Subject: Take-out robot for our 150 t moulding machines

We lease 150 t injection moulding machines to trade moulders. We want a five-axis servo take-out robot to go out with them: a main arm for the moulding and a second arm for the runner. We need 150 a year. Lessees change often, operators are seldom trained for long, and robots get driven into their end stops. A fitter must be able to change a drive part or a sensor on site with hand tools.

The main arm carries 3 kg, tool included, and must turn the moulding from upright to flat. The runner arm carries 0.5 kg. We need 1,300 mm of travel across the machine, covered in 1.5 s, and 600 mm of vertical travel. Both arms must reach 300 mm below the top of the fixed platen. Measured forward from the foot's centre, the main tool face works from 500 to 750 mm and the runner grip from 300 to 600 mm. The mould may wait open for 2.5 s at most.

The robot bolts to the platen's top with six M16 screws, in two rows of three: rows 226 mm apart, 55 mm pitch. In motion it must stay within 2,800 mm along the travel, 1,750 mm front to back and 1,350 mm above the platen. Its mass may not exceed 270 kg.

Supply is single-phase 220 V, 2.4 kW, with air at 0.49 MPa. The machine has a EUROMAP 67 socket. Halls reach 40 °C, with oil mist and plastic dust. After an emergency stop or power cut the arms must stay up, and a stop must not drop the moulding.

This is a mid-priced product; cost matters, but less than downtime. The maker should be a normal machine builder with turning, fabrication, sheet metal, machining and painting, and suppliers for castings, profiles, mouldings, printed parts, forgings, heat treatment and electronics.

The designer's answer:

**What the brief asks of the structure**

Everything that crosses the machine hangs far out beyond the foot. I estimate the travelling mass at 102 kg with both payloads. Fully out, it sits about 1.46 m from the foot's centre: 102 × 9.81 × 1.46 = 1,460 Nm, or 2.2 kN in each of three M16 screws, before the beam's own weight and the arms' forward overhang add their share. At 1.6 m/s, which the motor reaches if its drive's cap is lost, it carries ½ × 102 × 1.6² = 131 J into an end stop. A 147 J shock absorber sets a ceiling of 115 kg, so the moving beams, plates and arms are aluminium.

**Getting two arms under the ceiling**

| Choice | Taken | Alternative | Why it loses |
|---|---|---|---|
| Vertical travel | Two-stage telescope, 350 mm column travel, 700 mm at the tool | One long column | Its top must still reach the upper guide at 758 mm when down, so even for 600 mm of travel it rises to 758 + 600 = 1,358 mm, without its head; the limit is 1,350 |
| Carrying the arms | Two saddles on one crosswise beam | A beam for each arm | About 24 kg more: 161 J, over the absorber's 147 J |
| Crosswise motion | Fixed beam, moving saddles | Beam sliding through the carriage | Both arms move together, so their spacing cannot follow the mould |
| Traverse drive | Fixed toothed belt, motor on the carriage | 25 mm ball screw, 1.9 m long | It whirls near 900 rpm; a 25 mm lead then gives 0.4 m/s |

A fixed belt also lets both saddles climb the same crosswise belt independently.

**Beams and guides**

The traverse beam is a hollow extrusion, 176 × 148 × 1,995 mm, on a welded steel base. Its two size 25 rails stand 146 mm apart. With both arms out, the overhang gives about 510 Nm at rest, or 2 kN on the worst of four guide blocks. Blocks of this size carry over 20 kN.

The crosswise beam is 84 × 174 mm and 1,225 mm long. It sags about 0.06 mm under the main arm. The same section in steel adds some 30 kg and breaks the 115 kg ceiling.

Rails lie against milled shoulders, and on carriage and saddles the blocks of one rail lie against dowels, so a fitter who replaces them has a fixed edge to work from.

**Five drives from two sizes**

The traverse has a 750 W motor, a 5:1 reducer and a 20-tooth, 8 mm pitch pulley: 160 mm a turn and 1.6 m/s, capped at 1.4 m/s. The other axes have 400 W motors, 5:1 reducers and 24 teeth at 5 mm: 1.2 m/s, and 2.4 m/s vertically at the tool.

| Axis | Needed | Rated / peak | Shaft load in work / allowed |
|---|---|---|---|
| Traverse | 102 kg × 5 m/s² = 510 N | 445 / 600 N, capped | 1,910 / 2,950 N |
| Main crosswise | 31 kg × 6 = 186 N | 315 / 945 N | 1,190 / 2,000 N |
| Runner crosswise | 20.5 kg × 6 = 123 N | 315 / 945 N | 1,120 / 2,000 N |
| Main vertical | hold 294 N, lift 534 N | 315 / 945 N | 1,290 / 2,000 N |
| Runner vertical | hold 147 N, lift 327 N | 315 / 945 N | 1,150 / 2,000 N |

The vertical figures are upper bounds: they count all of an arm's mass at the lower arm's double speed. Their shaft loads are for holding; a lift from near the top of the stroke briefly brings the main arm's to 500 + 500 + 534 = 1,534 N. When both saddles accelerate the same way, their shared belt brings the crosswise shaft loads to about 1,270 N. Belts are tensioned to 700 N and 500 N, over half the peak force, so the slack side stays tight at mid-travel. Idlers 0.5 to 0.7 mm clear of the belt's back on the pulley stop teeth from climbing out.

Each vertical motor has a 1.5 Nm spring-applied brake. It holds 1.5 × 5 / 0.0191 = 393 N at the column, against 294 N at most. Taking that motor off for repair takes the brake with it, so each guide plate has an M8 screw with a 16 mm swivel foot, which first locks the arm to its saddle, at whatever height it stopped. Tightened to 8 Nm, it presses on the column's rail with 8 / (0.2 × 0.008) = 5,000 N. At a friction of 0.1, on an oily rail, that holds 500 N, against the same 294 N. The foot bridges the rail's screw holes, and in work a nut keeps it at least 3.5 mm clear.

**Telescope, wrist and runner grip**

A second belt runs over a sheave at each end of the column. One run is clamped to the saddle, the other to the lower arm, which therefore moves twice as far. If that belt fails, a buffer at the column's foot catches the lower arm.

The wrist needs only two positions, so it is an air cylinder, not a sixth servo. Drawing in, a 32 mm bore with a 12 mm rod pulls 339 N. The 30 mm crank has a 21.2 mm lever at its ends: 7.2 Nm. A 3 kg load centred 100 mm before the tool face needs at most 4.5 Nm with the arm at rest. Upright, in a full lift at 12 m/s², it would ask 3 × 0.134 × 21.8 = 8.8 Nm, against 8.4 Nm with the rod pushed out, so the controller keeps the main arm to 8 m/s² at the tool: 3 × 0.134 × 17.8 = 7.2 Nm. A stop in mid-descent still brakes at full torque, 945 N on 294 / 9.81 = 30 kg, and asks at least 3 × 0.134 × 945 / 30 = 12.7 Nm, as that mass is an upper bound and a lighter arm stops harder: the shut valve traps the wrist's air, but the moulding can tip before that air holds it. Before release, either this stop needs a force cap that the wrist can hold and that still halts the arm within 0.3 s, or the wrist needs a stronger cylinder. The tool plate has nine M5 holes.

The runner grip closes two toothed jaws with a 20 mm cylinder: 129 N at the rod.

**Surviving the end of the stroke**

Steel strikers meet hydraulic absorbers 5 mm past the traverse stroke, and stopper nuts end the overrun at 29 mm. The columns meet urethane buffers 4 mm past theirs, and the saddles 2 mm past the inner and 4 mm past the outer end of the beam's working length. A buffer between the saddles is met 5 mm past their joint limit of 420 mm.

**Materials and processes at 150 a year**

| Pieces | Material | Process, and what it asks |
|---|---|---|
| Base | S235, 8 to 20 mm | Laser-cut and welded; top faced afterwards |
| Beams, columns | 6063-T6 | Extruded; rail seats milled afterwards |
| Lower arms | 6063-T6 tube | Sawn, milled, drilled |
| Carriage, saddles, clamps, wrist | 6061-T6 | Milled from plate, mostly in two set-ups |
| Idlers, sheaves / their pins | 6061-T6 / C45 | Turned |
| Yoke, jaws | 42CrMo4 | Milled; they slide on hardened pins |
| Carriage strikers, most brackets | S235 | Milled, or laser-cut and bent; zinc-plated |
| Arm covers, front panels | 5052-H32 | Laser-cut, bent where needed, painted |
| Carriage cover | 304, 1.5 mm | Laser-cut, welded, polished |
| Control box | DC01, 1.5 mm | Laser-cut, bent, welded |
| Chain tray / chain bed | DX51D / DC01 | Laser-cut and bent |
| Beam end cap | PA12 | Laser-sintered; no mould to pay for |
| Circuit boards | FR4 | Bought in to our layout |

The traverse beam alone uses about 300 m, over 5 t, of profile a year, which pays for a die. Castings would need patterns for many different plates at 150 to 300 each.

Motors, reducers, pulleys, belts, guides, bearings, arm locks, cable chains, absorbers, air parts and switchgear are bought.

**Cables, air and stopping**

The control box stands at the pedestal end. A filter fan low in its door blows past the drives to an exit filter high in the back. Cables run along a tray, through a chain of 75 mm bend radius to the carriage, then through one chain to each saddle. The main arm's chain bends at 100 mm; the runner's, which lies on top of it, bends at 50 mm. The moulding machine's cable goes out with the robot, with a EUROMAP 67 plug on its far end; the model shows only its first stretch.

On a stop, the drives brake first; power and brakes drop out 0.3 s later. Grip and vacuum valves stay fed. "Mould area free" needs both arm-up switches, or the carriage outside the machine.

**Assembly and service**

Weld and machine the base, then fit the traverse beam, rails, carriage and belt. Add stops, tray and control box. Mount the crosswise beam, slide on the runner arm and then the main arm, both built on the bench, and tension their belt. Chains, cables and covers follow. Belts end in screwed clamps, and a hatch reaches the traverse motor and chain end. Before a vertical motor comes off, the saddle's cover is removed, the arm lock's nut loosened and its screw turned home.

**Check against the brief**

| Target | Verdict |
|---|---|
| 3 kg and 0.5 kg | Met on drive force and brakes; the runner's grip, and the wrist in a lift at 8 m/s², to be tested; the wrist is too weak for a full-torque stop in mid-descent |
| Upright to flat | Met, 90° |
| Travel 1,300 / 600 mm | Met: 1,500 / 700 mm |
| 1,300 mm in 1.5 s | To be tested; 1.3/1.4 + 1.4/5 = 1.2 s |
| 300 mm below platen top | Met: tool centre 418 mm, jaw tips 386 mm |
| Forward reach | Met: main 443 to 842 mm, runner 267 to 666 mm |
| Mould open 2.5 s | To be tested; 1.1 s for 600 mm down and up at 8 m/s², 0.5 s for two 100 mm moves to and from the mould half, 0.3 s to grip: about 1.9 s |
| Six M16 | Met: two rows of three, 226 mm apart, 55 mm pitch |
| 2,800 × 1,750 × 1,350 mm | Met: about 2,460 × 1,580 × 1,215 mm in motion |
| 270 kg | To be weighed; estimated at 220 kg, 243 kg when summed by assembly |
| 2.4 kW | To be tested; motors total 2,350 W, so all five cannot run at rating together |
| 0.49 MPa air | Met in work: a long 3 kg tool asks 7.2 Nm of the wrist in a lift at 8 m/s², and it has 8.4 Nm; not met in a full-torque stop in mid-descent, which asks at least 12.7 Nm: cap that stop or enlarge the cylinder |
| EUROMAP 67 | Circuits, cable entry and plug provided; the link to be tested |
| 40 °C, mist, dust | To be tested |
| Arms stay up; moulding kept | Met at rest, on brake force and valve logic; in a full-torque stop in mid-descent the grip stays fed but the moulding can tip, until that stop or the wrist is changed, and whether the grip then keeps it has to be tested; how far the arms drop after a power cut in mid-descent has to be worked out and tested |
| Driven into end stops | Traverse: met at full speed and force as capped, 114 of 147 J, but not at peak force if the caps are lost, 163 J, which is still open; saddle and column buffers to be tested, as the main saddle alone brings ½ × 31 × 1.2² = 22 J |
| Site repair | To be tested; each arm can be locked with hand tools |
| 150 a year, mid price | Processes suit; not costed |

Trade-offs I accept, and loads that stay open:
- The saddles share rails, so their travels may total only 420 mm, and tool face and runner grip stay at least 156 mm apart.
- An uncapped runaway at peak force adds 1,335 N × 0.024 m = 32 J. The total of 163 J exceeds the absorber's 147 J, and leaves 16 J to its stopper nut. So the traverse drive is capped at 600 N and 1.4 m/s: that brings ½ × 102 × 1.4² + 600 × 0.024 = 114 J, and a stop takes 102 × 1.4 / 600 = 0.24 s, inside the 0.3 s before power drops out. The caps are settings of the drive, so a drive changed on site must be given both before it runs. If both are forgotten, the absorber is overloaded, so the release needs a larger absorber, or a controller that refuses to run the drive without its caps.
- A full-torque crosswise or vertical stop near a belt end can load the reducer shaft with up to 1,945 N, too much for output bearings rated at 1,350 N. An arm hangs on each vertical shaft, with the brake behind it, so the small reducers are specified with bearings for 2,000 N, all four alike, and one spare serves them all. Their maker has still to confirm that rating in the same frame, and this holds up the release. If both saddles stop the same way on their shared belt, the load reaches about 2,800 N, which is still above the rating: the crosswise drives must get a lower peak force, or stronger reducers, before release.
- The traverse has no holding brake, and the belts have no bellows.
- The runner chain's radius is only seven cable diameters, so the motors' and signal cables are high-flex, made for that bend.

design.py (build123d, millimetres) builds the pieces and their assembly, and ends with product, the parts list, where each made piece names the folder of its shop programs. Part 1 of 5:

FILE: design.py
"""Five-axis servo take-out robot with a main arm and a runner arm, for a 150 t injection moulding machine."""
import copy
import math
from collections import defaultdict
from contextlib import contextmanager
from types import SimpleNamespace as Sizes

from build123d import *


X, Y, Z = Vector(1, 0, 0), Vector(0, 1, 0), Vector(0, 0, 1)
CUT = Mode.SUBTRACT
UPWARD = (Align.CENTER, Align.CENTER, Align.MIN)
LEAD_IN, GROOVE_PLAY, LAND_STOCK = 0.5, 0.1, 1  # chamfer of bores; round a belt tooth in its clamp; on an extruded rail seat
DOWEL_PRESS = 0.02  # a hole that holds an m6 dowel is reamed this much under size
DOWEL_DEPTH = 10  # of a blind hole or slot that goes over a dowel
DOWEL_SLOT = Sizes(play=0.03, travel=3)  # the second of two dowels stands in a slot, which only clocks the piece

# ISO metric screws: pitch, clearance hole, counterbore, cap head, button head (diameter, height), hexagon socket
# Every screw, stud and threaded nose but the earth studs and the arm locks is set with medium threadlocker
PITCH = {3: 0.5, 4: 0.7, 5: 0.8, 6: 1, 8: 1.25, 10: 1.5, 16: 2}
CLEARANCE = {3: 3.4, 4: 4.5, 5: 5.5, 6: 6.6, 8: 9, 10: 11, 16: 18}
COUNTERBORE = {3: 6, 4: 7.5, 5: 9.5, 6: 11, 8: 14.5, 10: 17.5}
CAP_HEAD = {3: 5.5, 4: 7, 5: 8.5, 6: 10, 8: 13, 10: 16, 16: 24}
BUTTON_HEAD = {3: (5.7, 1.65), 4: (7.6, 2.2), 5: (9.5, 2.75)}
SOCKET = {3: 2.5, 4: 3, 5: 4, 6: 5, 8: 6, 10: 8, 16: 14}
NUT_H = {5: 4.7, 8: 6.8}
CLINCH_NUT = {4: (5.4, 7.9), 5: (6.4, 8.7)}  # self-clinching nuts: hole, body

# Profile rail guides, series HGH..CA: rails and blocks take screws of one size, M4, M5 or M6, which a block has tapped to depth
RAIL_PITCH = 60
SHOULDER_W, SHOULDER_H, DATUM_D, DATUM_OUT = 4, 3, 6, 5  # each rail lies against a milled shoulder, and its blocks against dowels that stand out of their plate
GUIDES = {
    15: Sizes(rail_w=15, rail_h=15, screw=4, screw_l=20, hole=4.5, sink=5.3, w=34, h=28, l=61, holes=(26, 26), depth=5, kg_m=1.45, grams=180),
    20: Sizes(rail_w=20, rail_h=17.5, screw=5, screw_l=16, hole=6, sink=8.5, w=44, h=30, l=77, holes=(36, 32), depth=6, kg_m=2.21, grams=300),
    25: Sizes(rail_w=23, rail_h=22, screw=6, screw_l=25, hole=7, sink=9, w=48, h=40, l=84, holes=(35, 35), depth=8, kg_m=3.21, grams=510),
}

# Drive sets: servo, 5:1 planetary reducer, pulley, two idlers and a fixed belt with high-flex cords, jacked to over half the peak force
# frame: of the motor; case: of the reducer, whose output bears radial newtons and whose face lies that far above the plate's underside
RATIO, EFFICIENCY = 5, 0.95
BELT_GAP, HUB_SLIT = 3, 1.5  # motor plate to the belt's edge; slit of the clamping hub
BELT_PRESS = 0.5  # the tensioned belt bears on its idlers, and is drawn that far into them
NIP_GAP = 0.5  # from an idler to the back of the belt on the pulley: a thick belt runs free, and no tooth can climb out
JOURNAL_PLAY = 0.01  # g6: an idler's inner rings stand still and slide onto its pin, and only the turning outer rings are pressed
BEARINGS = {  # split: outside of the inner ring; seat: N7; groove: for the DIN 6799 clip of its pin
    6900: Sizes(number=6900, bore=10, outside=22, width=6, split=13.8, seat=21.98, groove=8),
    6901: Sizes(number=6901, bore=12, outside=24, width=6, split=15.8, seat=23.98),
    6902: Sizes(number=6902, bore=15, outside=28, width=7, split=19.2, seat=27.98, groove=12),
}
CLIPS = {8: (16, 1), 12: (23, 1.3)}  # outside, thickness
LARGE = Sizes(name="80", frame=80, motor_pilot=70, motor_shaft=19, motor_circle=90, case=90, reducer_l=100, radial=2950, pilot=68, circle=80, screw=6, screw_l=20, shaft=22, shaft_l=46, key=6, hub=36,
              plate=20, face=14, pitch=8, teeth=20, pulley_r=24.8, width=30, back=2.2, tooth=3, tooth_w=5, tension=700, idler=80, offset=42.5, bearing=BEARINGS[6902], press=0.04)
SMALL = Sizes(name="60", frame=60, motor_pilot=50, motor_shaft=14, motor_circle=70, case=70, reducer_l=75, radial=2000, pilot=52, circle=62, screw=5, screw_l=16, shaft=16, shaft_l=36, key=5, hub=28,
              plate=12, face=12, pitch=5, teeth=24, pulley_r=18.6, width=20, back=1.7, tooth=1.9, tooth_w=3, tension=500, idler=50, offset=30, bearing=BEARINGS[6900], press=0.03)
MOTORS = {"750 W": (LARGE, 135), "400 W": (SMALL, 95), "400 W brake": (SMALL, 135)}  # drive set, length
WRIST_BEARING, PIN_COLLAR, SHAFT_WASHER_T = BEARINGS[6901], 1, 3
ANCHOR = Sizes(tail=15, grip=41, width=32, thick=8, plate=6.5, screws=(7.5, 32.5), across=12.5, jack=0.5, thread=11.5)  # eight teeth; its jack screw lies in the line of the belt's cords
BELT_PINCH = 0.1  # a clamp seats metal on metal with the belt's back squeezed this much
BUFFER_D, BUFFER_L, BUFFER_GAP = 20, 20, 4  # the gap is left at the stroke's end; all else clears a further 7
SWITCH_D, SWITCH_L, SWITCH_GAP, DOG_H = 12, 55, 2.5, 6  # M12 x 1 proximity switch; its dogs are screw heads
UP_SWITCH = Sizes(w=17, below=8, gap=2, screws=7)  # about the middle of its sensing face; its screws lie that far under its top
CABLE_CLIPS = {"Cable clip": (20, 8), "Lead clip": (4, 4)}  # width and height of the loop
CLIP_TAB, CLIP_W = 2, 10
ARM_LOCK = Sizes(d=8, l=27, neck=2, foot=16, foot_h=7)  # clamps a column's rail from the guide plate; its foot bridges the rail's screw holes
FLAG = Sizes(w=20, l=100, t=6, screws=35, travel=70)  # its middle faces the arm-up switch at that travel of the column

# Base
FOOT_L, FOOT_W, FOOT_T = 270, 170, 15
FOOT_BOLT_X, FOOT_BOLT_Y = 113, 55
BASE_HALF, SIDE_T, WEB_T = 70, 8, 8
TIP_X, TIP_Z = -1274, 198
NECK_X0, NECK_X1, NECK_Z, NECK_R = -94, 90, 104, 25
HEEL_X, HEEL_Z = 222, 208
WEB_X, WEB_INSET = -62, 6
DECK_Z, DECK_HALF, TAIL_X, TAIL_T = 237, 73, 560, 10
BEAM_SCREWS_X = range(-1220, 200, 350)

# Traverse beam
BEAM_X0, BEAM_X1, BEAM_Y0 = -1710, 285, -DECK_HALF
BEAM_HALF = 88
BEAM_Y, BEAM_Y1 = BEAM_Y0 + BEAM_HALF, BEAM_Y0 + 2 * BEAM_HALF
BEAM_Z0, BEAM_Z1, Z_SEAT = 256, 401, 404
BEAM_SIDE, BEAM_DECK = 6, 10
PANEL_T, PANEL_SEAM, PANEL_END = 2, -1243, 300
END_T, END_TOP, END_HOLE_D, END_HOLE_Z = 15, 436, 12, 338
Z_RAILS_Y, Z_RAIL_X, Z_RAIL_L = (BEAM_Y0 + 15, BEAM_Y1 - 15), -1663, 1900
Z_BELT_Y, Z_BELT_L, JACK_STUD_L = -20, 1944, 70
Z_CLAMP, CLAMP_GAP = Sizes(tail=17, grip=48, height=48, plate=8, block=15), 0.2
Z_BOSS = Sizes(half=8, rise=5, jack=2, thread=12.5)  # on the clamp's tail: it brings the jack into the belt's line
STOP = Sizes(l=45, w=38, h=22, buffer=6, gap=2)  # the runner saddle meets its buffer that far past the stroke
SHOCK = Sizes(d=27, length=100, rod=8, stroke=25, flats=36, nut=6, stopper=11, y=135, z=420, gap=5)  # its stopper nut ends the stroke 1 short
BUFFER_POST = Sizes(l=60, z0=372, top=442, half=20, leg=22, screws=18, screws_z=386, places=(-1643, 217))
STRIKER = Sizes(l=40, w=30, z0=405, screws=10)
Z_RANGE = (-1335, 165)
ZONE_CAM = Sizes(t=2, leg=30, x0=-1560, x1=-785, screws=4)  # under its switch from Z = -600 outward, where the arms are clear of the press
TRAY_Y, TRAY_W, TRAY_Z, TRAY_X0, TRAY_X1 = 221.5, 84, 310.5, -1700, 300
TRAY_BRACKETS, TRAY_T, BRACKET_T, DOG_T = (-1600, -1000, -400, 200), 1.5, 4, 3
REGULATOR_X, BEAM_EARTH_X = -20, 255

# Control box
BOX_X0, BOX_X1, BOX_Y0, BOX_Y1, BOX_T = 310, 590, -70, 110, 1.5
BOX_Z0 = DECK_Z + TAIL_T
BOX_Z1 = BOX_Z0 + 550
DOOR_X0, DOOR_X1, DOOR_GAP = 571, 601, 1.5
HINGE = Sizes(x=568, y=118, d=10, pin=5, h=25, leaf=17, places=(340, 704), swing=90)  # weld-on hinges with a stop
LOCK = Sizes(at=(-40, 560), d=22, body=24, flange=28, key=8, cam_t=4, cam_w=18, reach=27, turn=90)  # quarter-turn lock
KEEPER, SEAL = Sizes(l=9, w=8, h=20), Sizes(w=8, t=13)  # the foam seal is squeezed by a quarter
ISOLATOR = Sizes(x=525, z=610, w=44, depth=50, neck=22, plate=48)  # in the front wall
CHASSIS_T, LUG_T = 6, 0.8
GLANDS = ((40, 397, 302), (20, 485, 305), (20, 520, 305))  # thread, x, z: mains, moulding machine, pendant
STOP_BUTTON_AT, FAN_AT, EXIT_AT = (20, 740), (20, 350), (400, 709)  # button and fan in the door, exit filter in the back wall
LOUVRE = Sizes(w=148, t=8, hole=125, screws=136, fan=120, fan_t=38)  # of a 120 filter fan
ENTRY = Sizes(x=440, z=312, w=84, h=72, t=8, pitch=12, hole=7, opening=(62, 42), screws=(70, 58))  # cable entry plate, 5 x 3
BOARD_T, BOARD_LIFT = 1.6, 8
INTERFACE_BOARD, JUNCTION_BOARD = (160, 84), (56, 40)
BOARD_HOLE_EDGE = 4.5
INTERFACE_PLUGS = {"supply": (65, -28), "controller": (65, 9), "fan": (45, -24), "press": (-71, 8), "safety": (-71, -20), "contactor": (-60, 34), "home": (-44, 34), "Runner": (-12, 34), "Main": (30, 34)}
JUNCTION_PLUGS = {"trunk": (-14, 0), "X home": (-4, -9), "valves": (-4, 9), "Y home": (3, -9), "reeds": (3, 9), "vacuum": (10, -9), "arm up": (10, 9)}
TRUNK_POWER = ["+24V", "+24V", "GO", "GO", "GND", "GND", "GND"]
TRUNK_SIGNALS = ["X_HOME", "Y_HOME", "ARM_UP", "REED_A", "VALVE_1", "REED_B", "VACUUM_A", "VACUUM_B", "VALVE_2", "VALVE_3", "VALVE_4", "WRIST_UP", "WRIST_LEVEL"]  # the runner arm uses the first five

# Carriage
CARRIAGE_Z = Z_SEAT + GUIDES[25].h
CARRIAGE_TOP = CARRIAGE_Z + LARGE.plate
CARRIAGE_X0, CARRIAGE_X1, CARRIAGE_Y0, WING_Y1 = -298, 40, -85, 114
Z_BLOCKS_X = (-255, -5)
POCKET_FLOOR = 4
Z_MOTOR_X = -75
Z_SWITCH_AT, ZONE_SWITCH_AT = (-60, 170), (-185, 148)
CLAMP_RELIEF = Sizes(y0=-32, y1=6, l=38, depth=8)  # the carriage passes over the belt's clamps as it overruns
HOOD_X0, HOOD_Y0, HOOD_Y1, HOOD_TOP, HOOD_R, HOOD_T = -250, -63, 332, 822, 55, 1.5
HOOD_BRACKET = Sizes(t=4, margin=12, z=745, screws=(178, 236, 294), reach=45)  # the traverse chain hangs under it
HOOD_WINDOW_GAP = 2  # round the traverse chain
HATCH = Sizes(x=-104, z=630, w=210, h=260, lap=18)  # in the hood's back, to the motor and the chains' ends
RISER_X0, RISER_X1, RISER_Y0 = -248, -122, -60

# Crosswise beam
CROSS_X0, CROSS_X1, CROSS_Y0, CROSS_Y1, CROSS_Z0, CROSS_Z1 = -232, -148, -1095, 130, 502, 676
SIDE_COVER_Z0, SIDE_COVER_Z1, SIDE_COVER_Y1, SIDE_COVER_T = 523, 643, -84, 2
SIDE_SCREWS_Y, SIDE_SCREWS_Z = (-276, -690, -1050), (531, 636)
X_RAILS_Z, X_RAIL_Y, X_RAIL_L = (535, 640), -1086, 1040
TENSION_GAP = 4  # what a jack can still take up
X_BELT_X, X_BELT_Y, X_BELT_L = -171, CROSS_Y0 + TENSION_GAP + ANCHOR.tail, 1075
CROSS_END_T = 10
CAP_X0, CAP_X1, CAP_Z0, CAP_Z1, CAP_DEPTH, CAP_R, CAP_EDGE, CAP_WALL = -237, -123, 492, 675, 38, 32, 20, 3
CAP_SLEEVE = Sizes(d=6, collar=9, t=1)  # flanged steel sleeves bear the screws of the plastic cap
X_STROKE = 400
X_BUFFER_Z, SADDLE_STRIKER = 575, Sizes(l=36, w=26, h=28, screws=8)
BED = Sizes(t=1.5, r=1, play=0.8, low=10, high=58, inner=34, y1=-62, step=-393, tabs=(-1010, -770, -520, -290), tab_w=20, tab_l=14)  # under the crosswise chains

# Saddles and arms; v runs from the column's middle toward its drive
SADDLE_X0 = CROSS_X1 + GUIDES[20].h
SADDLE_X1 = SADDLE_X0 + 12
SADDLE_Z0, SADDLE_Z1 = 488, 705
X_SWITCH_Z = 610
COLUMN_X, COLUMN_HALF, RAIL_X = -75, 17, -57
BLOCK_V, GUIDE_PLATE_T, CARRIER_T = 48, 15, 12
GUIDE_SCREWS_Z, GUIDE_DOWELS_Z = (500, 572, 603, 675), (535, 640)  # guide plate to saddle
CARRIER_LIP = 6
GUIDE_V = BLOCK_V + GUIDE_PLATE_T / 2
Y_DRIVE_HALF, Y_PLATE_HALF, Y_PLATE_BAND, Y_PLATE_END = 73, 60, 44, 103
CABLE_NOTCH = Sizes(half=25, floor=41)  # in the edge of a vertical drive's plate
PORT_V = 11.5  # screw ports of the column
HEAD_H, HEAD_FLANGE, HEAD_SINK = 50, 20, 15  # the runner column's ends
HEAD_BUFFER_V, CATCH_V = 58, 48  # buffers against the runner's guide plate, and under a lower arm's carrier
MAIN_END = Sizes(heights=(36, 57), half=24.5, flange=16, lug=20, screws=(-46, -24))  # head and foot of the main column
MAIN_BUFFER_AT = (23, -29)  # behind the column, against the motor plate
FOOT_PLATE = Sizes(x0=-102, x1=-53, v=-57, t=12, catch_x=-68)
SHEAVE_D, SHEAVE_RIM, SHEAVE_OUT = 32, 42, 21  # telescope idler, and its place beyond the runner column's end
SHEAVE_COVER = Sizes(x=-104, wall=2.5, screws=19, r=5.5)
LOOP_X0, LOOP_X1, LOOP_T = -96, -81, SMALL.back  # telescope belt
LOOP_TEETH, LOOP_JAW_T, SADDLE_CLAMP_Z = 9, 8, 650
LOOP_CLAMP_L = LOOP_TEETH * SMALL.pitch
PULLER = Sizes(gap=8, h=20, x=-89.5, y=9, thread=15)  # tensions the telescope belt
CARRIER_X0, LOWER_TOP = -80, 872
Y_RANGE = (-270, 80)
HOUSING_X, HOUSING_T, HOUSING_Z0, HOUSING_Z1 = -179, 2, 706, 927
JUNCTION_SPACER, JUNCTION_T, SHELF_T = 50, 1.5, 4
JUNCTION_DEPTH = JUNCTION_SPACER + JUNCTION_T
MAIN_BOX = Sizes(x=-248, chamfer=17, ledge=36, screws=(-1025, -972))  # the main junction box hangs on a ledge of its housing
BOX_SHELF = Sizes(t=3, x=-238, y0=-1072, y1=-1046, screws=(890, 904))  # inside it
MAIN = Sizes(name="Main", side=-1, y=-866, guide=20, width=60, z0=432, z1=1061, ear=0, sheaves=[h - MAIN_END.half for h in MAIN_END.heights], blocks=(578, 720), lock_z=672, motor=(17, 22, 649),
             lower_blocks=(757, 839), clamp_z=739, toe=677, lower_w=70, lower_d=46, lower_wall=5, lower_z0=155, tube_way=25, up_switch_l=64,
             saddle=(-1080, -735), x_blocks=(-1035, -780), x_motor=-955, x_switch=-1030, x_range=(0, X_STROKE), front=-1082,
             box=(-1075, -951, 855, 922), window=(-1035, -998, 882, 906), board=(-974, 886, Z), chain_end=-1052, loop_r=100, loop_y=-1124, loop_lift=0)
RUNNER = Sizes(name="Runner", side=1, y=-194, guide=15, width=36, z0=460, z1=1079, ear=HEAD_H - HEAD_FLANGE, sheaves=[SHEAVE_OUT] * 2, blocks=(594, 755), lock_z=710, motor=(-3, GUIDE_V, 672),
               lower_blocks=(785, 848), clamp_z=816.5, toe=742.5, lower_w=36, lower_d=25, lower_wall=3, lower_z0=277, tube_way=15, up_switch_l=32,
               saddle=(-290, -72), x_blocks=(-245, -112), x_motor=-135, x_switch=-86, x_range=(-X_STROKE, 0), front=-200,
               box=(-198, -112, 813, 926), box_screws=((-178, 859), (-178, 900)), window=(-190, -156, 818, 850), board=(-138, 888, Z), chain_end=-198, loop_r=50, loop_y=-514, loop_lift=37)
MAIN_WALL_Y, MAIN_WALL_TOP = -945, 916
SHIELD = ((-132, MAIN_WALL_TOP, 10), (-104, 888, 10), (-104, 822, 20), (-74, 793, 20), (-69, 752, 30), (-35, 699, 60), (0, 596, 60), (0, 540, 40), (-3, 497, 10))
SHIELD_HOLES, HOUSING_HOLE = ((-147, 813), (-142, 757), (-125, 799)), (-1021, 789)
TROUGH_Y0, TROUGH_Y1, TROUGH_TOP, TROUGH_T = -1056, -765, 758, 1.5
SWITCH_PLATE = Sizes(t=5, x=-90, top=530)
EJECTOR = Sizes(x0=-60, x1=27, y1=-1055, z0=545, z1=597)
Y_SWITCH_AT, MAIN_Y_SWITCH_AT = (22, PORT_V - GUIDE_V), (-25, 600)  # in the runner's motor plate, and in the main guide plate

# Covers of the saddles, over crosswise motor, valves and cables, and of the vertical motors
COVER_T, SHORT_SPACER, LONG_SPACER = 1.5, 70, 100
COVER_X = HOUSING_X + HOUSING_T + SHORT_SPACER
MAIN.cover = Sizes(y0=-1079.5, y1=-931, step=(-953, 772), top=914, chamfer=28, neck=820, knee=620, bottom=500, spacer=LONG_SPACER, upper=(-1058, 865), lower=((-1035, 535), (-965, 511)))
RUNNER.cover = Sizes(y0=-175, y1=-74.5, step=(-123, 830), top=927, neck=822, knee=762, bottom=520, spacer=SHORT_SPACER, upper=(-138, 896), lower=((-112, 535), (-112, 590)),
                     slots=((-82, 654, 690), (-90, 724, 752)))
MOTOR_COVER = Sizes(top=44, length=228, screws=33)

# Wrist, about its pivot
WRIST_W, CHEEK_T, CRANK_R, PIVOT_Z = 36, 8, 30, 48
CYLINDER_Y = 25.5
CHEEK_DOWELS, CHEEK_DOWEL_D, CHEEK_DOWEL_L = ((-11, 54), (7, 68)), 5, 50
FLIP_CYLINDER = Sizes(d=35, length=126, bore=32, stroke=50, nose=24, rod=12, out=30, thread=22, port=8)  # round cylinder MA32; out: from the nose to the rod's end, drawn in
SPINE_Z0, BRIDGE_Z0, BRIDGE_Z1, SPINE_TOP, SPINE_T = 48, 63, 77, 157, 18.5
CRANK_SEAT, FLIP_T, FLIP_W, FLIP_Z0, FLIP_Z1 = 22, 12, 40, -22, 154
TOOL_HOLES, TOOL_PITCH, TOOL_Z = (2, 4), (20, 12), 74
CRANK_PIN = CRANK_R * math.sin(math.radians(45))

# Runner gripper, about the line of its jaw pins
JAW_PIN_X, JAW_L, JAW_T, JAW_PIN_Z, GRIP_STROKE = 7, 29, 14, 183, 8
JAW_BORE, JAW_BOSS, JAW_PLAY, FORK_Y, THROTTLE_T = 4.05, 4.5, 0.1, 4.2, 5
CAM_Z, CAM_ANGLE, CAM_SLOT = 17, 52, 4.1  # the rod's pin with the jaws shut, and its slanted slot in each jaw
JAW_TEETH = Sizes(count=3, pitch=5, depth=1.5, mesh=0.3, root=2.1, lean=9)  # the toothed faces lean, so that they stand parallel on an 8 sprue
GRIP_CYLINDER = Sizes(d=25, bore=20, rod=8, nose=14, nose_l=14, stud=16, piston=10, z0=45, z1=90)
THROTTLES_Y, GRIP_PORTS_Z, GRIP_PORT_Y = (36, 52), (70, 53), 20
GRIP_BODY = Sizes(w=24, d=22, z0=-6, z1=41, slot=25, r=7)

# Cable chains: link pitch, outer height and width, wall, cross bars' thickness and their share of a link, bend radius
Z_CHAIN = Sizes(pitch=46, h=37, w=73, wall=7, bar=5, share=0.4, r=75, bend_x=-1061, slope=16.3, top=697, fixed_x=-845)
X_CHAIN = Sizes(pitch=46, h=37, w=50, wall=5, bar=5, share=0.4, x=-211, fixed_y=-16)
Y_CHAIN = Sizes(pitch=29, h=20, w=50, wall=4, bar=2.5, share=0.65, r=35, y=-811, bend=1054, fixed=734, moving=828, mount=4, angle=24)  # it stands beside the main column, and its angle reaches that far up its end link
TUBE_CHAIN = Sizes(pitch=20, h=14, w=32, wall=3, bar=2, share=0.4, r=24, y=-271, bend=560, fixed=705, moving=862, mount=8)  # it hangs behind the runner's lower arm
TUBE_BRACKET = Sizes(z=733, half=14, drop=28, screws=12, clips=(-175, -232))  # carries its fixed end
CHAIN_LUG, CHAIN_SINK = 9, 1


# ---------------------------------------------------------------- Sketches and features

def outline(*points):
    """A face through the points (u, v); a third value rounds that corner."""
    corners = []
    for before, here, after in zip(points[-1:] + points[:-1], points, points[1:] + points[:1]):
        spot = Vector(*here[:2])
        if len(here) < 3 or not here[2]:
            corners.append((spot,))
            continue
        back, on = ((Vector(*p[:2]) - spot).normalized() for p in (before, after))
        half = math.radians(back.get_angle(on)) / 2
        leg, rise = here[2] / math.tan(half), here[2] / math.sin(half) - here[2]
        corners.append((spot + back * leg, spot + (back + on).normalized() * rise, spot + on * leg))
    edges = []
    for corner, following in zip(corners, corners[1:] + corners[:1]):
        if len(corner) == 3:
            edges.append(Edge.make_three_point_arc(*corner))
        if (following[0] - corner[-1]).length > 1e-6:
            edges.append(Edge.make_line(corner[-1], following[0]))
    return Face(Wire(edges))


def oblong(u0, u1, v0, v1, radius=0):
    return outline((u0, v0, radius), (u1, v0, radius), (u1, v1, radius), (u0, v1, radius))


def opening(u, v, w, h, radius):
    return oblong(u - w / 2, u + w / 2, v - h / 2, v + h / 2, radius)


def disc(u, v, d):
    return Face(Wire.make_circle(d / 2, Plane((u, v, 0))))


def strip(t, radius, *points):
    """The section of a sheet t thick that lies left of the line through the points, bent to that inside radius."""
    spots = [Vector(*p) for p in points]
    ways = [(b - a).normalized() for a, b in zip(spots, spots[1:])]
    right, left = [], []
    for spot, a, b in zip(spots, ways[:1] + ways, ways + ways[-1:]):
        turn = a.cross(b).Z
        across = Z.cross(a + b) * (t / (1 + a.dot(b)))
        radii = (0, 0) if abs(turn) < 1e-9 else (radius + t, radius) if turn > 0 else (radius, radius + t)
        right.append((spot.X, spot.Y, radii[0]))
        left.append((spot.X + across.X, spot.Y + across.Y, radii[1]))
    return outline(*right, *left[::-1])


def extrude_between(plane, way, faces, a, b, mode):
    faces = faces if isinstance(faces, list) else [faces]
    extrude([Pos(way * min(a, b)) * (plane * face) for face in faces], amount=abs(b - a), dir=way, mode=mode)


def along_x(faces, x0, x1, mode=Mode.ADD):
    """Extrudes a sketch in (y, z)."""
    extrude_between(Plane.YZ, X, faces, x0, x1, mode)


def along_y(faces, y0, y1, mode=Mode.ADD):
    """Extrudes a sketch in (x, z)."""
    extrude_between(Plane.XZ, Y, faces, y0, y1, mode)


def along_z(faces, z0, z1, mode=Mode.ADD):
    """Extrudes a sketch in (x, y)."""
    extrude_between(Plane.XY, Z, faces, z0, z1, mode)


def block(x0, x1, y0, y1, z0, z1, mode=Mode.ADD):
    along_z(oblong(x0, x1, y0, y1), z0, z1, mode)


def turned(*points, mode=Mode.ADD):
    """Revolves a sketch in (radius, z) about the z axis."""
    revolve(Plane.XZ * outline(*points), Axis.Z, mode=mode)


def frame(origin, z_dir=Z, x_dir=None):
    return Plane(origin, x_dir=x_dir, z_dir=z_dir).location


def axis_of(place):
    return Plane(place).z_dir


def bores(places, d, top, bottom, lead_in=False):
    """Holes along each place's z axis, between two levels on it."""
    with Locations(*[place * Pos(0, 0, bottom) for place in places]):
        Cylinder(d / 2, top - bottom, align=UPWARD, mode=CUT)
    if lead_in:
        with Locations(*[place * Pos(0, 0, top - LEAD_IN) for place in places]):
            Cone(d / 2, d / 2 + LEAD_IN, LEAD_IN, align=UPWARD, mode=CUT)


def blind_threads(places, d, top, depth, pitch=None, beyond=3):
    """Tapped to depth, and drilled that many pitches further."""
    pitch = pitch or PITCH[d]
    bores(places, d, top, top - depth)
    bores(places, round(d - pitch + 0.01, 1), top - depth, top - depth - beyond * pitch)


class Screws:
    """A set of like screws. points: where the heads bear; out: the side of the heads; grip: what lies between head and thread."""

    def __init__(self, d, length, grip, out, points, button=False):
        self.d, self.length, self.grip = d, length, grip
        self.name = f"{'Button screw' if button else 'Screw'} M{d}x{length}"
        self.places = [frame(point, out) for point in points]

    def at(self, *locations):
        moved = copy.copy(self)
        moved.places = [location * place for location in locations for place in self.places]
        return moved

    def clear(self, sink=0):
        """Clearance holes, with a counterbore that deep."""
        bores(self.places, CLEARANCE[self.d], 0.01 * bool(sink), -self.grip)
        if sink:
            bores(self.places, COUNTERBORE[self.d], sink, 0)

    def tap(self, through=0):
        """Tapped holes: through a wall that thick, or blind."""
        if through:
            bores(self.places, self.d, -self.grip, -self.grip - through)
        else:
            blind_threads(self.places, self.d, -self.grip, math.ceil(self.length - self.grip + 1.5 * PITCH[self.d]))

    def clinch(self, t):
        """Holes for self-clinching nuts in a sheet t thick."""
        bores(self.places, CLINCH_NUT[self.d][0], -self.grip, -self.grip - t)

    def threads(self, depth):
        """The tapped holes of a bought unit."""
        return [thread(False, self.d, (p * Pos(0, 0, -self.grip)).position, (p * Pos(0, 0, -self.grip - depth)).position) for p in self.places]


def thread(male, d, start, end, pitch=None):
    return {"male": male, "d": d, "pitch": pitch or PITCH[d], "from": list(start), "to": list(end)}


def corners(u, v):
    return [(a * u / 2, b * v / 2) for a in (-1, 1) for b in (-1, 1)]


def on_circle(d):
    return corners(d / math.sqrt(2), d / math.sqrt(2))


def rail_holes(length):
    count = int((length - 24) // RAIL_PITCH) + 1
    return [length / 2 + (k - (count - 1) / 2) * RAIL_PITCH for k in range(count)]


def rail_screws(size, length):
    g = GUIDES[size]
    return Screws(g.screw, g.screw_l, g.rail_h - g.sink, Z, [(x, 0, g.rail_h - g.sink) for x in rail_holes(length)])


def block_screws(size, length, grip):
    g = GUIDES[size]
    return Screws(g.screw, length, grip, Z, [(x, y, g.h + grip) for x, y in corners(*g.holes)])


def datum_pin(size, guide, side, along=0):
    """Where a dowel leaves its plate beside a guide block, on that side of it."""
    return guide * Pos(along, side * (GUIDES[size].w + DATUM_D) / 2, GUIDES[size].h) * Rot(180, 0, 0)


def dowel_seats(places, d, depth):
    """Reamed for the press of a dowel; each place lies at the hole's mouth and looks out of it."""
    bores(places, d - DOWEL_PRESS, 0, -depth, lead_in=True)


def dowel_ways(seats, d, depth):
    """In the piece that goes onto two dowels: a reamed hole for the first, and for the second a slot that points at it."""
    first, second = (seat * Rot(180, 0, 0) for seat in seats)
    width = d + DOWEL_SLOT.play
    bores([first], d, 0, -depth, lead_in=True)
    mouth = Plane(second.position, x_dir=(second.position - first.position).normalized(), z_dir=axis_of(second))
    extrude(mouth * opening(0, 0, width + DOWEL_SLOT.travel, width, width / 2), amount=depth, dir=-mouth.z_dir, mode=CUT)


def board_holes(size):
    return corners(size[0] - 2 * BOARD_HOLE_EDGE, size[1] - 2 * BOARD_HOLE_EDGE)


def board_screws(size):
    return Screws(3, 6, BOARD_T, Z, [(x, y, BOARD_T) for x, y in board_holes(size)])


def standoff_places(size, board):
    return [board * Pos(x, y, -BOARD_LIFT) for x, y in board_holes(size)]


# ---------------------------------------------------------------- Guides, drive sets and belts

def rail_section(g, play=0.0):
    w, h, waist = g.rail_w / 2 + play, g.rail_h + play, 2.5
    half = [(w, 0), (w, 0.25 * g.rail_h - play), (w - waist, 0.4 * g.rail_h), (w - waist, 0.55 * g.rail_h), (w, 0.7 * g.rail_h - play), (w, h - 1.5), (w - 1.5, h)]
    return outline(*half, *[(-u, v) for u, v in half[::-1]])


def make_rail(size, length):
    g, screws = GUIDES[size], rail_screws(size, length)
    with BuildPart() as rail:
        along_x(rail_section(g), 0, length)
        screws.clear(sink=g.sink)
        bores(screws.places, g.hole, 0, -screws.grip)
    return rail.part


def make_guide_block(size):
    g, seal = GUIDES[size], 10
    with BuildPart() as runner:
        block(seal - g.l / 2, g.l / 2 - seal, -g.w / 2, g.w / 2, 0.27 * g.rail_h, g.h)
        along_x(oblong(0.5 - g.w / 2, g.w / 2 - 0.5, 0.27 * g.rail_h, g.h - 0.5, 2), -g.l / 2, g.l / 2)
        along_x(rail_section(g, play=0.03), -g.l / 2, g.l / 2, CUT)
        block_screws(size, 0, 0).tap(through=g.depth + 1)
    return runner.part


def reducer_screws(s):
    """From the pulley's side of the motor plate. A drive set's origin lies on that face, z toward the motor, y away from the belt."""
    return Screws(s.screw, s.screw_l, s.face - s.screw - 0.5, -Z, [(x, y, s.screw + 0.5) for x, y in on_circle(s.circle)])


def motor_screws(s):
    return Screws(s.screw, 16, 8, Z, [(x, y, s.face + s.reducer_l + 8) for x, y in on_circle(s.motor_circle)])


def hub_screw(s):
    """Draws the slit hub of the reducer shut on the motor's shaft."""
    return Screws(4, 12, 4 + HUB_SLIT / 2, Y, [(s.motor_shaft / 2 + 3.3, 4, s.face + s.reducer_l - 14)])


def pulley_screw(s):
    grip = SHAFT_WASHER_T + 0.5
    return Screws(s.screw, 16, grip, -Z, [(0, 0, s.face - s.shaft_l - grip)], button=s is SMALL)


def idler_places(s):
    """The idlers stand so that the belt wraps nearly half of the pulley."""
    reach = s.back + s.idler / 2
    return [frame((side * (s.pulley_r + NIP_GAP + reach), reach - s.offset - BELT_PRESS, 0), -Z, X) for side in (-1, 1)]


def drive_seat(s, place):
    """The holes of a plate that carries a drive set: pilot H7, shaft hole, reducer screws and idler pins H7."""
    bores([place], s.hub + 4, s.plate, 0)
    if s.face < s.plate:
        bores([place], s.case + 1, s.plate, s.face)
    bores([place], s.pilot, s.face, s.face - 4, lead_in=True)
    reducer_screws(s).at(place).clear(sink=s.screw + 0.5)
    bores([place * pin for pin in idler_places(s)], s.bearing.bore, 0, -s.plate, lead_in=True)


def make_motor(kind):
    """Case of an AC servo with its encoder cap and its two plugs; the flange lies on z = 0."""
    s, length = MOTORS[kind]
    half, relief = s.frame / 2, 0.31 * s.frame
    with BuildPart() as motor:
        along_z(oblong(-half, half, -half, half, 3), 0, 8)
        eight = [(half, half - relief), (half - relief, half), (relief - half, half), (-half, half - relief)]
        along_z(outline(*eight, *[(-u, -v) for u, v in eight]), 8, length - 22)
        along_z(disc(0, 0, s.frame - 6), length - 22, length)
        along_z(disc(0, 0, s.motor_pilot - 0.02), -3, 0)
        block(half - 4, half + 12, -10, 10, length - 50, length - 28)
        block(half - 8, half + 12, -8, 8, length - 20, length - 4)
        turned((0, -3), (s.motor_shaft / 2 + 0.03, -3), (s.motor_shaft / 2 + 0.03, 12), (0.28 * s.frame, 12), (0.28 * s.frame, length - 35), (0, length - 35), mode=CUT)
        motor_screws(s).at(Pos(0, 0, -s.face - s.reducer_l)).clear()
    return motor.part


def make_rotor(kind):
    s, length = MOTORS[kind]
    with BuildPart() as rotor:
        turned((0, -28), (s.motor_shaft / 2 - LEAD_IN, -28), (s.motor_shaft / 2, -27.5), (s.motor_shaft / 2, 12.1), (0.28 * s.frame - 0.5, 12.1),
               (0.28 * s.frame - 0.5, length - 35.1), (0, length - 35.1))
    return rotor.part


def make_reducer(s):
    half, top = s.case / 2, s.face + s.reducer_l
    with BuildPart() as case:
        along_z(disc(0, 0, s.case), s.face, top - 22)
        along_z(oblong(-half, half, -half, half, 3), top - 22, top)
        along_z(disc(0, 0, s.pilot - 0.02), s.face - 3, s.face)
        turned((0, s.face - 3), (s.shaft / 2 + 1.53, s.face - 3), (s.shaft / 2 + 1.53, s.face + 15), (0.3 * s.case, s.face + 15), (0.3 * s.case, top - 8),
               (s.motor_shaft / 2 + 3.03, top - 8), (s.motor_shaft / 2 + 3.03, top - 4), (s.motor_pilot / 2, top - 4), (s.motor_pilot / 2, top), (0, top), mode=CUT)
        reducer_screws(s).tap(through=15)
        motor_screws(s).tap(through=12)
        bores(hub_screw(s).places, 8, half, 0)
    return case.part


def make_reducer_output(s):
    """Planet carrier and keyed shaft, with a tapped end."""
    end, top = s.face - s.shaft_l, s.face + s.reducer_l
    with BuildPart() as shaft:
        turned((0, end), (s.shaft / 2 - LEAD_IN, end), (s.shaft / 2 - 0.01, end + LEAD_IN), (s.shaft / 2 - 0.01, s.face - 4), (s.shaft / 2 + 1.5, s.face - 4),
               (s.shaft / 2 + 1.5, s.face + 15.1), (0.3 * s.case - 0.5, s.face + 15.1), (0.3 * s.case - 0.5, top - 34), (0, top - 34))
        block(0, s.shaft / 2 + 2, 0.01 - s.key / 2, s.key / 2 - 0.01, end + 2, s.face - 7)
        pulley_screw(s).tap(through=17)
    return shaft.part


def make_reducer_input(s):
    """Sun shaft with the clamping hub for the motor."""
    top, r = s.face + s.reducer_l, s.motor_shaft / 2
    with BuildPart() as hub:
        turned((0, top - 33.9), (r + 7, top - 33.9), (r + 7, top - 8.1), (r + 3, top - 8.1), (r + 3, top - 5), (r, top - 5), (r, top - 29), (0, top - 29))
        block(0, r + 7, -HUB_SLIT / 2, HUB_SLIT / 2, top - 27, top, CUT)
        hub_screw(s).clear(sink=10)
        hub_screw(s).tap(through=12)
    return hub.part


def make_pulley(s):
    """Timing pulley with a DIN 6885 keyway; its flanges stay under the belt's back, so that the idlers hold the belt in mesh."""
    top, bottom, end = 0.2 - BELT_GAP, -BELT_GAP - s.width - 0.2, s.face - s.shaft_l - 0.5
    flange = 2 * (s.pulley_r + s.back) - 1
    with BuildPart() as pulley:
        along_z(disc(0, 0, 2 * s.pulley_r), bottom, top)
        with PolarLocations(s.pulley_r - s.tooth + s.tooth_w / 2, s.teeth):
            with Locations((0, 0, bottom)):
                Cylinder(s.tooth_w / 2 + 0.2, top - bottom, align=UPWARD, mode=CUT)
        along_z(disc(0, 0, flange), top, top + 1.8)
        along_z(disc(0, 0, flange), bottom - 1.8, bottom)
        along_z(disc(0, 0, s.hub), top + 1, s.face - 4)
        along_z(disc(0, 0, s.shaft), bottom - 2, s.face, CUT)
        block(0, s.shaft / 2 + 2.3, -s.key / 2, s.key / 2, bottom - 2, s.face, CUT)
        along_z(disc(0, 0, s.shaft + 8), bottom - 2, end, CUT)
    return pulley.part


def make_pulley_washer(s):
    seat = s.face - s.shaft_l - 0.5
    with BuildPart() as washer:
        along_z(disc(0, 0, s.shaft + 6), seat - SHAFT_WASHER_T, seat)
        pulley_screw(s).clear()
    return washer.part


def idler_length(s):
    return s.width + 2 * (BELT_GAP - PIN_COLLAR)


def idler_profile(s, flange_d=0):
    """Outside and inside of a roller on two bearings, as (radius, z)."""
    b, length = s.bearing, idler_length(s)
    seat, bore, r = b.seat / 2, b.outside / 2 - 1.5, (SHEAVE_D if flange_d else s.idler) / 2
    if flange_d:
        rim = flange_d / 2
        outside = [(rim - LEAD_IN, 0), (rim, LEAD_IN), (rim, 3), (r, 3), (r, length - 3), (rim, length - 3), (rim, length - LEAD_IN), (rim - LEAD_IN, length)]
    else:
        outside = [(r - LEAD_IN, 0), (r, LEAD_IN), (r, length - LEAD_IN), (r - LEAD_IN, length)]
    inside = [(seat + LEAD_IN, length), (seat, length - LEAD_IN), (seat, length - b.width), (bore, length - b.width), (bore, b.width), (seat, b.width), (seat, LEAD_IN), (seat + LEAD_IN, 0)]
    return outside, inside


def make_idler(s):
    outside, inside = idler_profile(s)
    with BuildPart() as roller:
        turned(*outside, *inside)
    return roller.part


def make_sheave():
    """Flanged idler of the telescope belt, which runs on the tips of its teeth."""
    outside, inside = idler_profile(SMALL, SHEAVE_RIM)
    with BuildPart() as roller:
        turned(*outside, *inside)
    return roller.part


def pin_profile(s):
    """Pressed end, collar, g6 journal and groove for a DIN 6799 clip, as (radius, z)."""
    r, groove, end, clip = s.bearing.bore / 2, s.bearing.groove / 2, PIN_COLLAR + idler_length(s), CLIPS[s.bearing.groove][1]
    pressed, journal, tip = r + s.press / 2, r - JOURNAL_PLAY / 2, end + 3 * clip
    return [(r - LEAD_IN, 0.5 - s.plate), (pressed, 1.5 - s.plate), (pressed, 0), (r + 1.5, 0), (r + 1.5, PIN_COLLAR), (journal, PIN_COLLAR), (journal, end), (groove, end), (groove, end + clip + 0.05),
            (journal, end + clip + 0.05), (journal, tip - LEAD_IN), (r - LEAD_IN, tip)]


def make_idler_pin(s):
    profile = pin_profile(s)
    with BuildPart() as pin:
        turned((0, profile[0][1]), *profile, (0, profile[-1][1]))
    return pin.part


def anchor_screws():
    """An anchor's origin is the belt's end, x along the belt and y toward its back."""
    top = SMALL.back + ANCHOR.plate
    return Screws(3, 16, top, Y, [(x, top, side * ANCHOR.across) for x in ANCHOR.screws for side in (-1, 1)])


def tooth_places(s, length):
    return [(k + 0.5) * s.pitch for k in range(int(length // s.pitch))]


def make_belt(s, length):
    """Open timing belt along x, teeth toward -y. It is drawn straight; the bight that travels with each drive is a piece beside it"""
    flank = s.tooth_w / 2 - 0.1
    teeth = [p for x in tooth_places(s, length) for p in ((x - flank, 0), (x - 0.6 * flank, -s.tooth), (x + 0.6 * flank, -s.tooth), (x + flank, 0))]
    with BuildPart() as belt:
        along_z(outline((0, 0), *teeth, (length, 0), (length, s.back), (0, s.back)), -s.width / 2, s.width / 2)
    return belt.part


def make_bight(s):
    """The belt's way round the idlers and the pulley; without its teeth"""
    r, bend, roller = s.pulley_r, s.idler / 2, idler_places(s)[1].position
    wide, line = roller.X, -s.offset - BELT_PRESS
    lean = math.atan2(roller.Y, roller.X) + math.acos((r + s.back + bend) / roller.length)  # of the free runs between pulley and idlers
    sides = []
    for crown, foot, radius in ((r, line, bend + s.back), (r + s.back, line + s.back, bend)):
        low, high = ((crown - v * math.sin(lean)) / math.cos(lean) for v in (foot, crown))
        sides.append([(-wide, foot), (-low, foot, radius), (-high, crown, crown), (high, crown, crown), (low, foot, radius), (wide, foot)])
    with BuildPart() as bight:
        along_z(outline(*sides[0], *sides[1][::-1]), -BELT_GAP - s.width, -BELT_GAP)
        block(-wide, wide, line, s.back - s.offset + 0.1, -BELT_GAP - s.width, -BELT_GAP, CUT)
    return bight.part


def tooth_grooves(s, length):
    return [oblong(x - s.tooth_w / 2 - GROOVE_PLAY, x + s.tooth_w / 2 + GROOVE_PLAY, -s.tooth - GROOVE_PLAY, 0) for x in tooth_places(s, length)]


def jack_screw(length, wall, gap=0):
    """Draws an anchor toward a wall that thick, which stands that far from it."""
    return Screws(5, length, wall + gap, -X, [(-ANCHOR.tail - gap - wall, ANCHOR.jack, 0)])


def make_belt_anchor():
    a, top = ANCHOR, SMALL.back + ANCHOR.plate
    with BuildPart() as anchor:
        along_z(outline((-a.tail, -a.thick), (a.grip, -a.thick), (a.grip, 0), (0, 0), (0, top), (-a.tail, top)), -a.width / 2, a.width / 2)
        along_z(tooth_grooves(SMALL, ANCHOR.grip), -ANCHOR.width / 2, ANCHOR.width / 2, CUT)
        anchor_screws().tap(through=ANCHOR.thick)
        blind_threads(jack_screw(0, 0).places, 5, 0, a.thread)
    return anchor.part


def make_belt_plate():
    """It seats on the anchor at both sides of the belt, whose cords no screw cuts."""
    half = SMALL.width / 2 + GROOVE_PLAY
    with BuildPart() as plate:
        along_y(oblong(0.5, ANCHOR.grip, -ANCHOR.width / 2, ANCHOR.width / 2, 2), 0, SMALL.back + ANCHOR.plate)
        block(0, ANCHOR.grip, 0, SMALL.back - BELT_PINCH, -half, half, CUT)
        anchor_screws().clear()
    return plate.part


# ---------------------------------------------------------------- Base: a MIG-welded box of S235 plate

beam_screws = Screws(10, 25, BEAM_DECK, Z, [(x, y, BEAM_Z0 + BEAM_DECK) for x in BEAM_SCREWS_X for y in (-25, 25)])
beam_dowels = [frame((x, 0, BEAM_Z0), -Z) for x in (BEAM_SCREWS_X[0] + 25, BEAM_SCREWS_X[-1] - 25)]
box_screws = Screws(5, 16, TAIL_T, -Z, [(x, y, DECK_Z) for x in (440, 540) for y in (-40, 40)])
BELLY_SLOPE = math.degrees(math.atan2(TIP_Z - NECK_Z, NECK_X0 - TIP_X))
BELLY_L = WEB_X - TIP_X - WEB_T
INSIDE = BASE_HALF - SIDE_T


def make_foot():
    with BuildPart() as foot:
        along_z(oblong(-FOOT_L / 2, FOOT_L / 2, -FOOT_W / 2, FOOT_W / 2, 4), 0, FOOT_T)
        along_z([disc(side * FOOT_BOLT_X, k * FOOT_BOLT_Y, CLEARANCE[16]) for side in (-1, 1) for k in (-1, 0, 1)], 0, FOOT_T, CUT)  # for M16 bolts into the press
    return foot.part


def make_base_side():
    with BuildPart() as side:
        along_y(outline((TIP_X, DECK_Z), (TIP_X, TIP_Z), (NECK_X0, NECK_Z, NECK_R), (NECK_X0, FOOT_T), (NECK_X1, FOOT_T), (NECK_X1, NECK_Z, NECK_R), (HEEL_X, HEEL_Z, NECK_R),
                        (TAIL_X, DECK_Z - TAIL_T), (TAIL_X, DECK_Z)), 0, SIDE_T)
    return side.part


def make_base_top():
    with BuildPart() as top:
        block(TIP_X, HEEL_X, -DECK_HALF, DECK_HALF, DECK_Z, BEAM_Z0)
        along_z([oblong(a + 50, b - 50, -42, 42, 25) for a, b in zip(BEAM_SCREWS_X, BEAM_SCREWS_X[1:])], DECK_Z, BEAM_Z0, CUT)  # ways for the torch
        beam_screws.tap(through=BEAM_Z0 - DECK_Z)
        dowel_ways(beam_dowels, 8, DOWEL_DEPTH)
    return top.part


def make_base_tail():
    with BuildPart() as tail:
        block(HEEL_X, TAIL_X, -DECK_HALF, DECK_HALF, DECK_Z, BOX_Z0)
        box_screws.clear()
    return tail.part


def make_base_belly():
    with BuildPart() as belly:
        block(0, BELLY_L, -INSIDE, INSIDE, 0, WEB_T)
        along_z(disc(BELLY_L - 60, 0, 12), 0, WEB_T, CUT)  # drain
    return belly.part


def make_base_tip():
    with BuildPart() as tip:
        block(0, WEB_T, -INSIDE, INSIDE, 0, DECK_Z - TIP_Z)
    return tip.part


def make_base_front_web():
    with BuildPart() as web:
        block(0, WEB_T, -INSIDE, INSIDE, 0, DECK_Z - FOOT_T)
    return web.part


def make_base_rib():
    with BuildPart() as rib:
        along_y(outline((0, 0), (0, NECK_Z - FOOT_T - 5), (-10, NECK_Z - FOOT_T - 5), (NECK_X0 - WEB_X, 10), (NECK_X0 - WEB_X, 0)), -WEB_T / 2, WEB_T / 2)
    return rib.part


def make_base_back_web():
    with BuildPart() as web:
        along_y(strip(WEB_T, 12, (NECK_X1 - WEB_INSET, FOOT_T), (NECK_X1 - WEB_INSET, NECK_Z + 3), (HEEL_X + 20 - WEB_INSET, HEEL_Z + 19)), -INSIDE, INSIDE)
    return web.part


# ---------------------------------------------------------------- Traverse beam

z_rails = [frame((Z_RAIL_X, y, Z_SEAT), Z, X) for y in Z_RAILS_Y]
z_rail_screws = rail_screws(25, Z_RAIL_L).at(*z_rails)
END_HOLES = [(side * (BEAM_HALF - 12), z) for side in (-1, 1) for z in (BEAM_Z0 + 14, BEAM_Z1 - 17)]
end_screws = Screws(8, 25, END_T - 8.5, -X, [(8.5 - END_T, y, z) for y, z in END_HOLES])
left_end, right_end = Pos(BEAM_X0, BEAM_Y, 0), Pos(BEAM_X1, BEAM_Y, 0) * Rot(0, 0, 180)
Z_BELT_Z = CARRIAGE_Z - BELT_GAP - LARGE.width / 2
Z_BELT_X1 = BEAM_X1 - Z_CLAMP.tail
z_belt = Pos(Z_BELT_X1 - Z_BELT_L, Z_BELT_Y, Z_BELT_Z)
z_clamps = [z_belt, Pos(Z_BELT_X1, Z_BELT_Y, Z_BELT_Z) * Rot(0, 180, 0)]
z_clamp_screws = Screws(5, 25, LARGE.back + Z_CLAMP.block, Y, [(x, LARGE.back + Z_CLAMP.block, z) for x in (-8, 40) for z in (-19.5, 19.5)])
Z_JACK_Y = Z_BELT_Y + Z_BOSS.jack
stop_screws = Screws(6, 25, STOP.h - 6.5, Z, [(x, 0, STOP.h - 6.5) for x in (9, 27)])

stop_buffer = frame((STOP.l, STOP.buffer, STOP.h / 2), X)
z_stops = [end * Pos(0, way * (STOP.w / 2 - BEAM_HALF), Z_SEAT) for end, way in ((left_end, 1), (right_end, -1))]
z_posts = [Pos(x, 0, 0) for x in BUFFER_POST.places]
buffer_post_screws = Screws(10, 40, BUFFER_POST.leg, Y, [(side * BUFFER_POST.screws, BEAM_Y1 + BUFFER_POST.leg, BUFFER_POST.screws_z) for side in (-1, 1)])
z_shocks = [frame((x + way * (BUFFER_POST.l / 2 + SHOCK.stopper - 1), SHOCK.y, SHOCK.z), way * X, Z) for x, way in zip(BUFFER_POST.places, (1, -1))]  # the end of each case
beam_earth = frame((BEAM_EARTH_X, BEAM_Y1, 350), Y, X)
beam_earth_screw = Screws(5, 8, LUG_T, Z, [(0, 0, LUG_T)], button=True).at(beam_earth)
tray_brackets = [Pos(x, BEAM_Y1, TRAY_Z - TRAY_T) for x in TRAY_BRACKETS]
bracket_screws = Screws(6, 10, BRACKET_T, Y, [(0, BRACKET_T, z) for z in (22, 44)])
TRAY_REACH = TRAY_Y + TRAY_W / 2 - BEAM_Y1
tray_screws = Screws(4, 8, BRACKET_T, Y, [(x, TRAY_REACH + BRACKET_T, 20) for x in (-10, 10)], button=True)
z_dog = Pos(Z_SWITCH_AT[0] + Z_RANGE[1], BEAM_Y1, BEAM_Z1)
dog_screws = Screws(5, 8, DOG_T, Y, [(x, DOG_T, -45) for x in (-10, 10)], button=True)
zone_cam_screws = Screws(5, 12, ZONE_CAM.t, Y, [(ZONE_CAM.x0 + (k + 0.5) * (ZONE_CAM.x1 - ZONE_CAM.x0) / ZONE_CAM.screws, BEAM_Y1 + ZONE_CAM.t, BEAM_Z1 - 18) for k in range(ZONE_CAM.screws)], button=True)
regulator = Pos(REGULATOR_X, BEAM_Y1, 350)
regulator_screws = Screws(5, 8, 2, Y, [(x, 2, 0) for x in (-32, 32)], button=True)


def traverse_section(stock=0.0):
    """Outline and void of the extrusion; the rail lands and their shoulders have stock for milling."""
    edge, top = Z_RAILS_Y[1] - BEAM_Y - GUIDES[25].rail_w / 2, Z_SEAT + SHOULDER_H
    half = [(BEAM_HALF, BEAM_Z0, 1), (BEAM_HALF, Z_SEAT + stock, 0), (edge + stock / 2, Z_SEAT + stock, 0), (edge + stock / 2, top, 0), (edge - SHOULDER_W, top, 0), (edge - SHOULDER_W, BEAM_Z1, 0)]
    y, z0, z1, gusset = BEAM_HALF - BEAM_SIDE, BEAM_Z0 + BEAM_DECK, BEAM_Z1 - BEAM_DECK, 24
    void = [(y - gusset, z0, 4), (y, z0 + gusset, 4), (y, z1 - gusset - 9, 4), (y - gusset - 6, z1, 4)]
    return [[(BEAM_Y + u, v, r) for u, v, r in (*side, *[(-u, v, r) for u, v, r in side[::-1]])] for side in (half, void)]


def make_traverse_beam():
    outer, void = traverse_section()
    with BuildPart() as beam:
        along_x(outline(*outer), BEAM_X0, BEAM_X1)
        along_x(outline(*void), BEAM_X0, BEAM_X1, CUT)
        for x0, x1 in ((BEAM_X0, Z_RAIL_X), (Z_RAIL_X + Z_RAIL_L, BEAM_X1)):  # seats of the stop blocks
            block(x0, x1, BEAM_Y0, BEAM_Y, Z_SEAT, Z_SEAT + SHOULDER_H, CUT)
        z_rail_screws.tap()
        stop_screws.at(*z_stops).tap()
        buffer_post_screws.at(*z_posts).tap()
        zone_cam_screws.tap()
        beam_screws.clear()
        bores(beam_screws.places, 18, BEAM_Z1 - BEAM_Z0 - BEAM_DECK, BEAM_Z1 - BEAM_Z0 - 2 * BEAM_DECK)  # ways for the driver
        dowel_seats(beam_dowels, 8, BEAM_DECK)
        end_screws.at(left_end, right_end).tap()
        for screws in (bracket_screws.at(*tray_brackets), dog_screws.at(z_dog), regulator_screws.at(regulator), beam_earth_screw):
            screws.tap(through=BEAM_SIDE)
    return beam.part


def make_front_panel(length, corner=0):
    with BuildPart() as panel:
        along_y(outline((0, 0), (length, 0), (length, BEAM_Z1 - BEAM_Z0, corner), (0, BEAM_Z1 - BEAM_Z0)), -PANEL_T, 0)
    return panel.part


def make_short_front_panel():
    return make_front_panel(PANEL_SEAM - BEAM_X0 - 1)


def make_long_front_panel():
    return make_front_panel(PANEL_END - PANEL_SEAM - 1, corner=12)


def make_end_plate():
    """One plate for both ends, so it has a hole for the belt's jack on each side."""
    with BuildPart() as plate:
        along_x(oblong(-BEAM_HALF, BEAM_HALF, BEAM_Z0, END_TOP, 4), -END_T, 0)
        end_screws.clear(sink=8.5)
        along_x([disc(0, END_HOLE_Z, END_HOLE_D), *[disc(side * (Z_JACK_Y - BEAM_Y), Z_BELT_Z, CLEARANCE[8]) for side in (-1, 1)]], -END_T, 0, CUT)
    return plate.part


def make_stop_block():
    """It carries a buffer on the crosswise beam. On the traverse it closes the front rail's ends, and takes no blow: the carriage stops on the shock absorbers' stopper nuts."""
    with BuildPart() as stop:
        along_z(oblong(0, STOP.l, -STOP.w / 2, STOP.w / 2, 3), 0, STOP.h)
        stop_screws.clear(sink=6.5)
        blind_threads([stop_buffer], 5, 0, 10)
    return stop.part


def make_buffer_post():
    """Holds a shock absorber behind the beam, under the carriage plate."""
    p = BUFFER_POST
    with BuildPart() as post:
        block(-p.l / 2, p.l / 2, BEAM_Y1, BEAM_Y1 + p.leg, p.z0, Z_SEAT + SHOULDER_H)
        block(-p.l / 2, p.l / 2, SHOCK.y - p.half, SHOCK.y + p.half, 2 * SHOCK.z - p.top, p.top)
        along_x(disc(SHOCK.y, SHOCK.z, SHOCK.d + 0.5), -p.l / 2, p.l / 2, CUT)
        buffer_post_screws.clear()
    return post.part


def make_shock_absorber():
    """Its case is threaded all along, and ends on z = 0."""
    s, guide = SHOCK, SHOCK.rod / 2 + 0.03
    with BuildPart() as case:
        turned((guide, 0), (s.d / 2, 0), (s.d / 2, -s.length), (0, -s.length), (0, -40.02 - s.stroke), (9, -40.02 - s.stroke), (9, -29.98), (guide, -29.98))
    return case.part


def make_shock_rod():
    r = SHOCK.rod / 2
    with BuildPart() as rod:
        turned((0, SHOCK.stroke), (r, SHOCK.stroke, 1), (r, -30), (8.96, -30), (8.96, -40), (0, -40))
    return rod.part


def make_traverse_clamp_plate():
    c = Z_CLAMP
    with BuildPart() as plate:
        along_y(oblong(-c.tail, c.grip, -c.height / 2, c.height / 2, 2), -c.plate, 0)
        along_z(tooth_grooves(LARGE, c.grip), -c.height / 2, c.height / 2, CUT)
        along_y(oblong(-c.tail - 5, -0.5, -Z_BOSS.half - 3, Z_BOSS.half + 3, 2.5), -Z_BOSS.rise - CLAMP_GAP, 0, CUT)
        z_clamp_screws.tap(through=c.plate)
    return plate.part


def make_traverse_clamp_block():
    c = Z_CLAMP
    with BuildPart() as back:
        along_y(oblong(-c.tail, c.grip, -c.height / 2, c.height / 2, 2), CLAMP_GAP, LARGE.back + c.block)
        block(-c.tail, c.grip, 0, LARGE.back, -LARGE.width / 2 - 0.05, LARGE.width / 2 + 0.05, CUT)
        block(-c.tail, -1, -Z_BOSS.rise, LARGE.back, -Z_BOSS.half, Z_BOSS.half)
        z_clamp_screws.clear()
        blind_threads([frame((-c.tail, Z_BOSS.jack, 0), -X)], 8, 0, Z_BOSS.thread, beyond=2)
    return back.part


def make_tray_bracket():
    with BuildPart() as bracket:
        along_x(strip(BRACKET_T, BRACKET_T, (0, 56), (0, -BRACKET_T), (TRAY_REACH + BRACKET_T, -BRACKET_T), (TRAY_REACH + BRACKET_T, 28)), -20, 20)
        bracket_screws.clear()
        tray_screws.clear()
    return bracket.part


def make_tray():
    """Guides the traverse chain, and carries its cables on to the control box."""
    y0, y1 = TRAY_Y - TRAY_W / 2, TRAY_Y + TRAY_W / 2
    with BuildPart() as tray:
        along_x(strip(TRAY_T, 2 * TRAY_T, (y0, TRAY_Z + 28), (y0, TRAY_Z - TRAY_T), (y1, TRAY_Z - TRAY_T), (y1, TRAY_Z + 28)), TRAY_X0, TRAY_X1)
        tray_screws.at(*tray_brackets).clinch(TRAY_T)
        z_chain_fixed_screws.clinch(TRAY_T)
    return tray.part


def make_dog():
    with BuildPart() as dog:
        along_x(strip(DOG_T, DOG_T, (Z_SWITCH_AT[1] - BEAM_Y1 + 10, 0), (0, 0), (0, -55)), -20, 20)
        dog_screws.clear()
    return dog.part
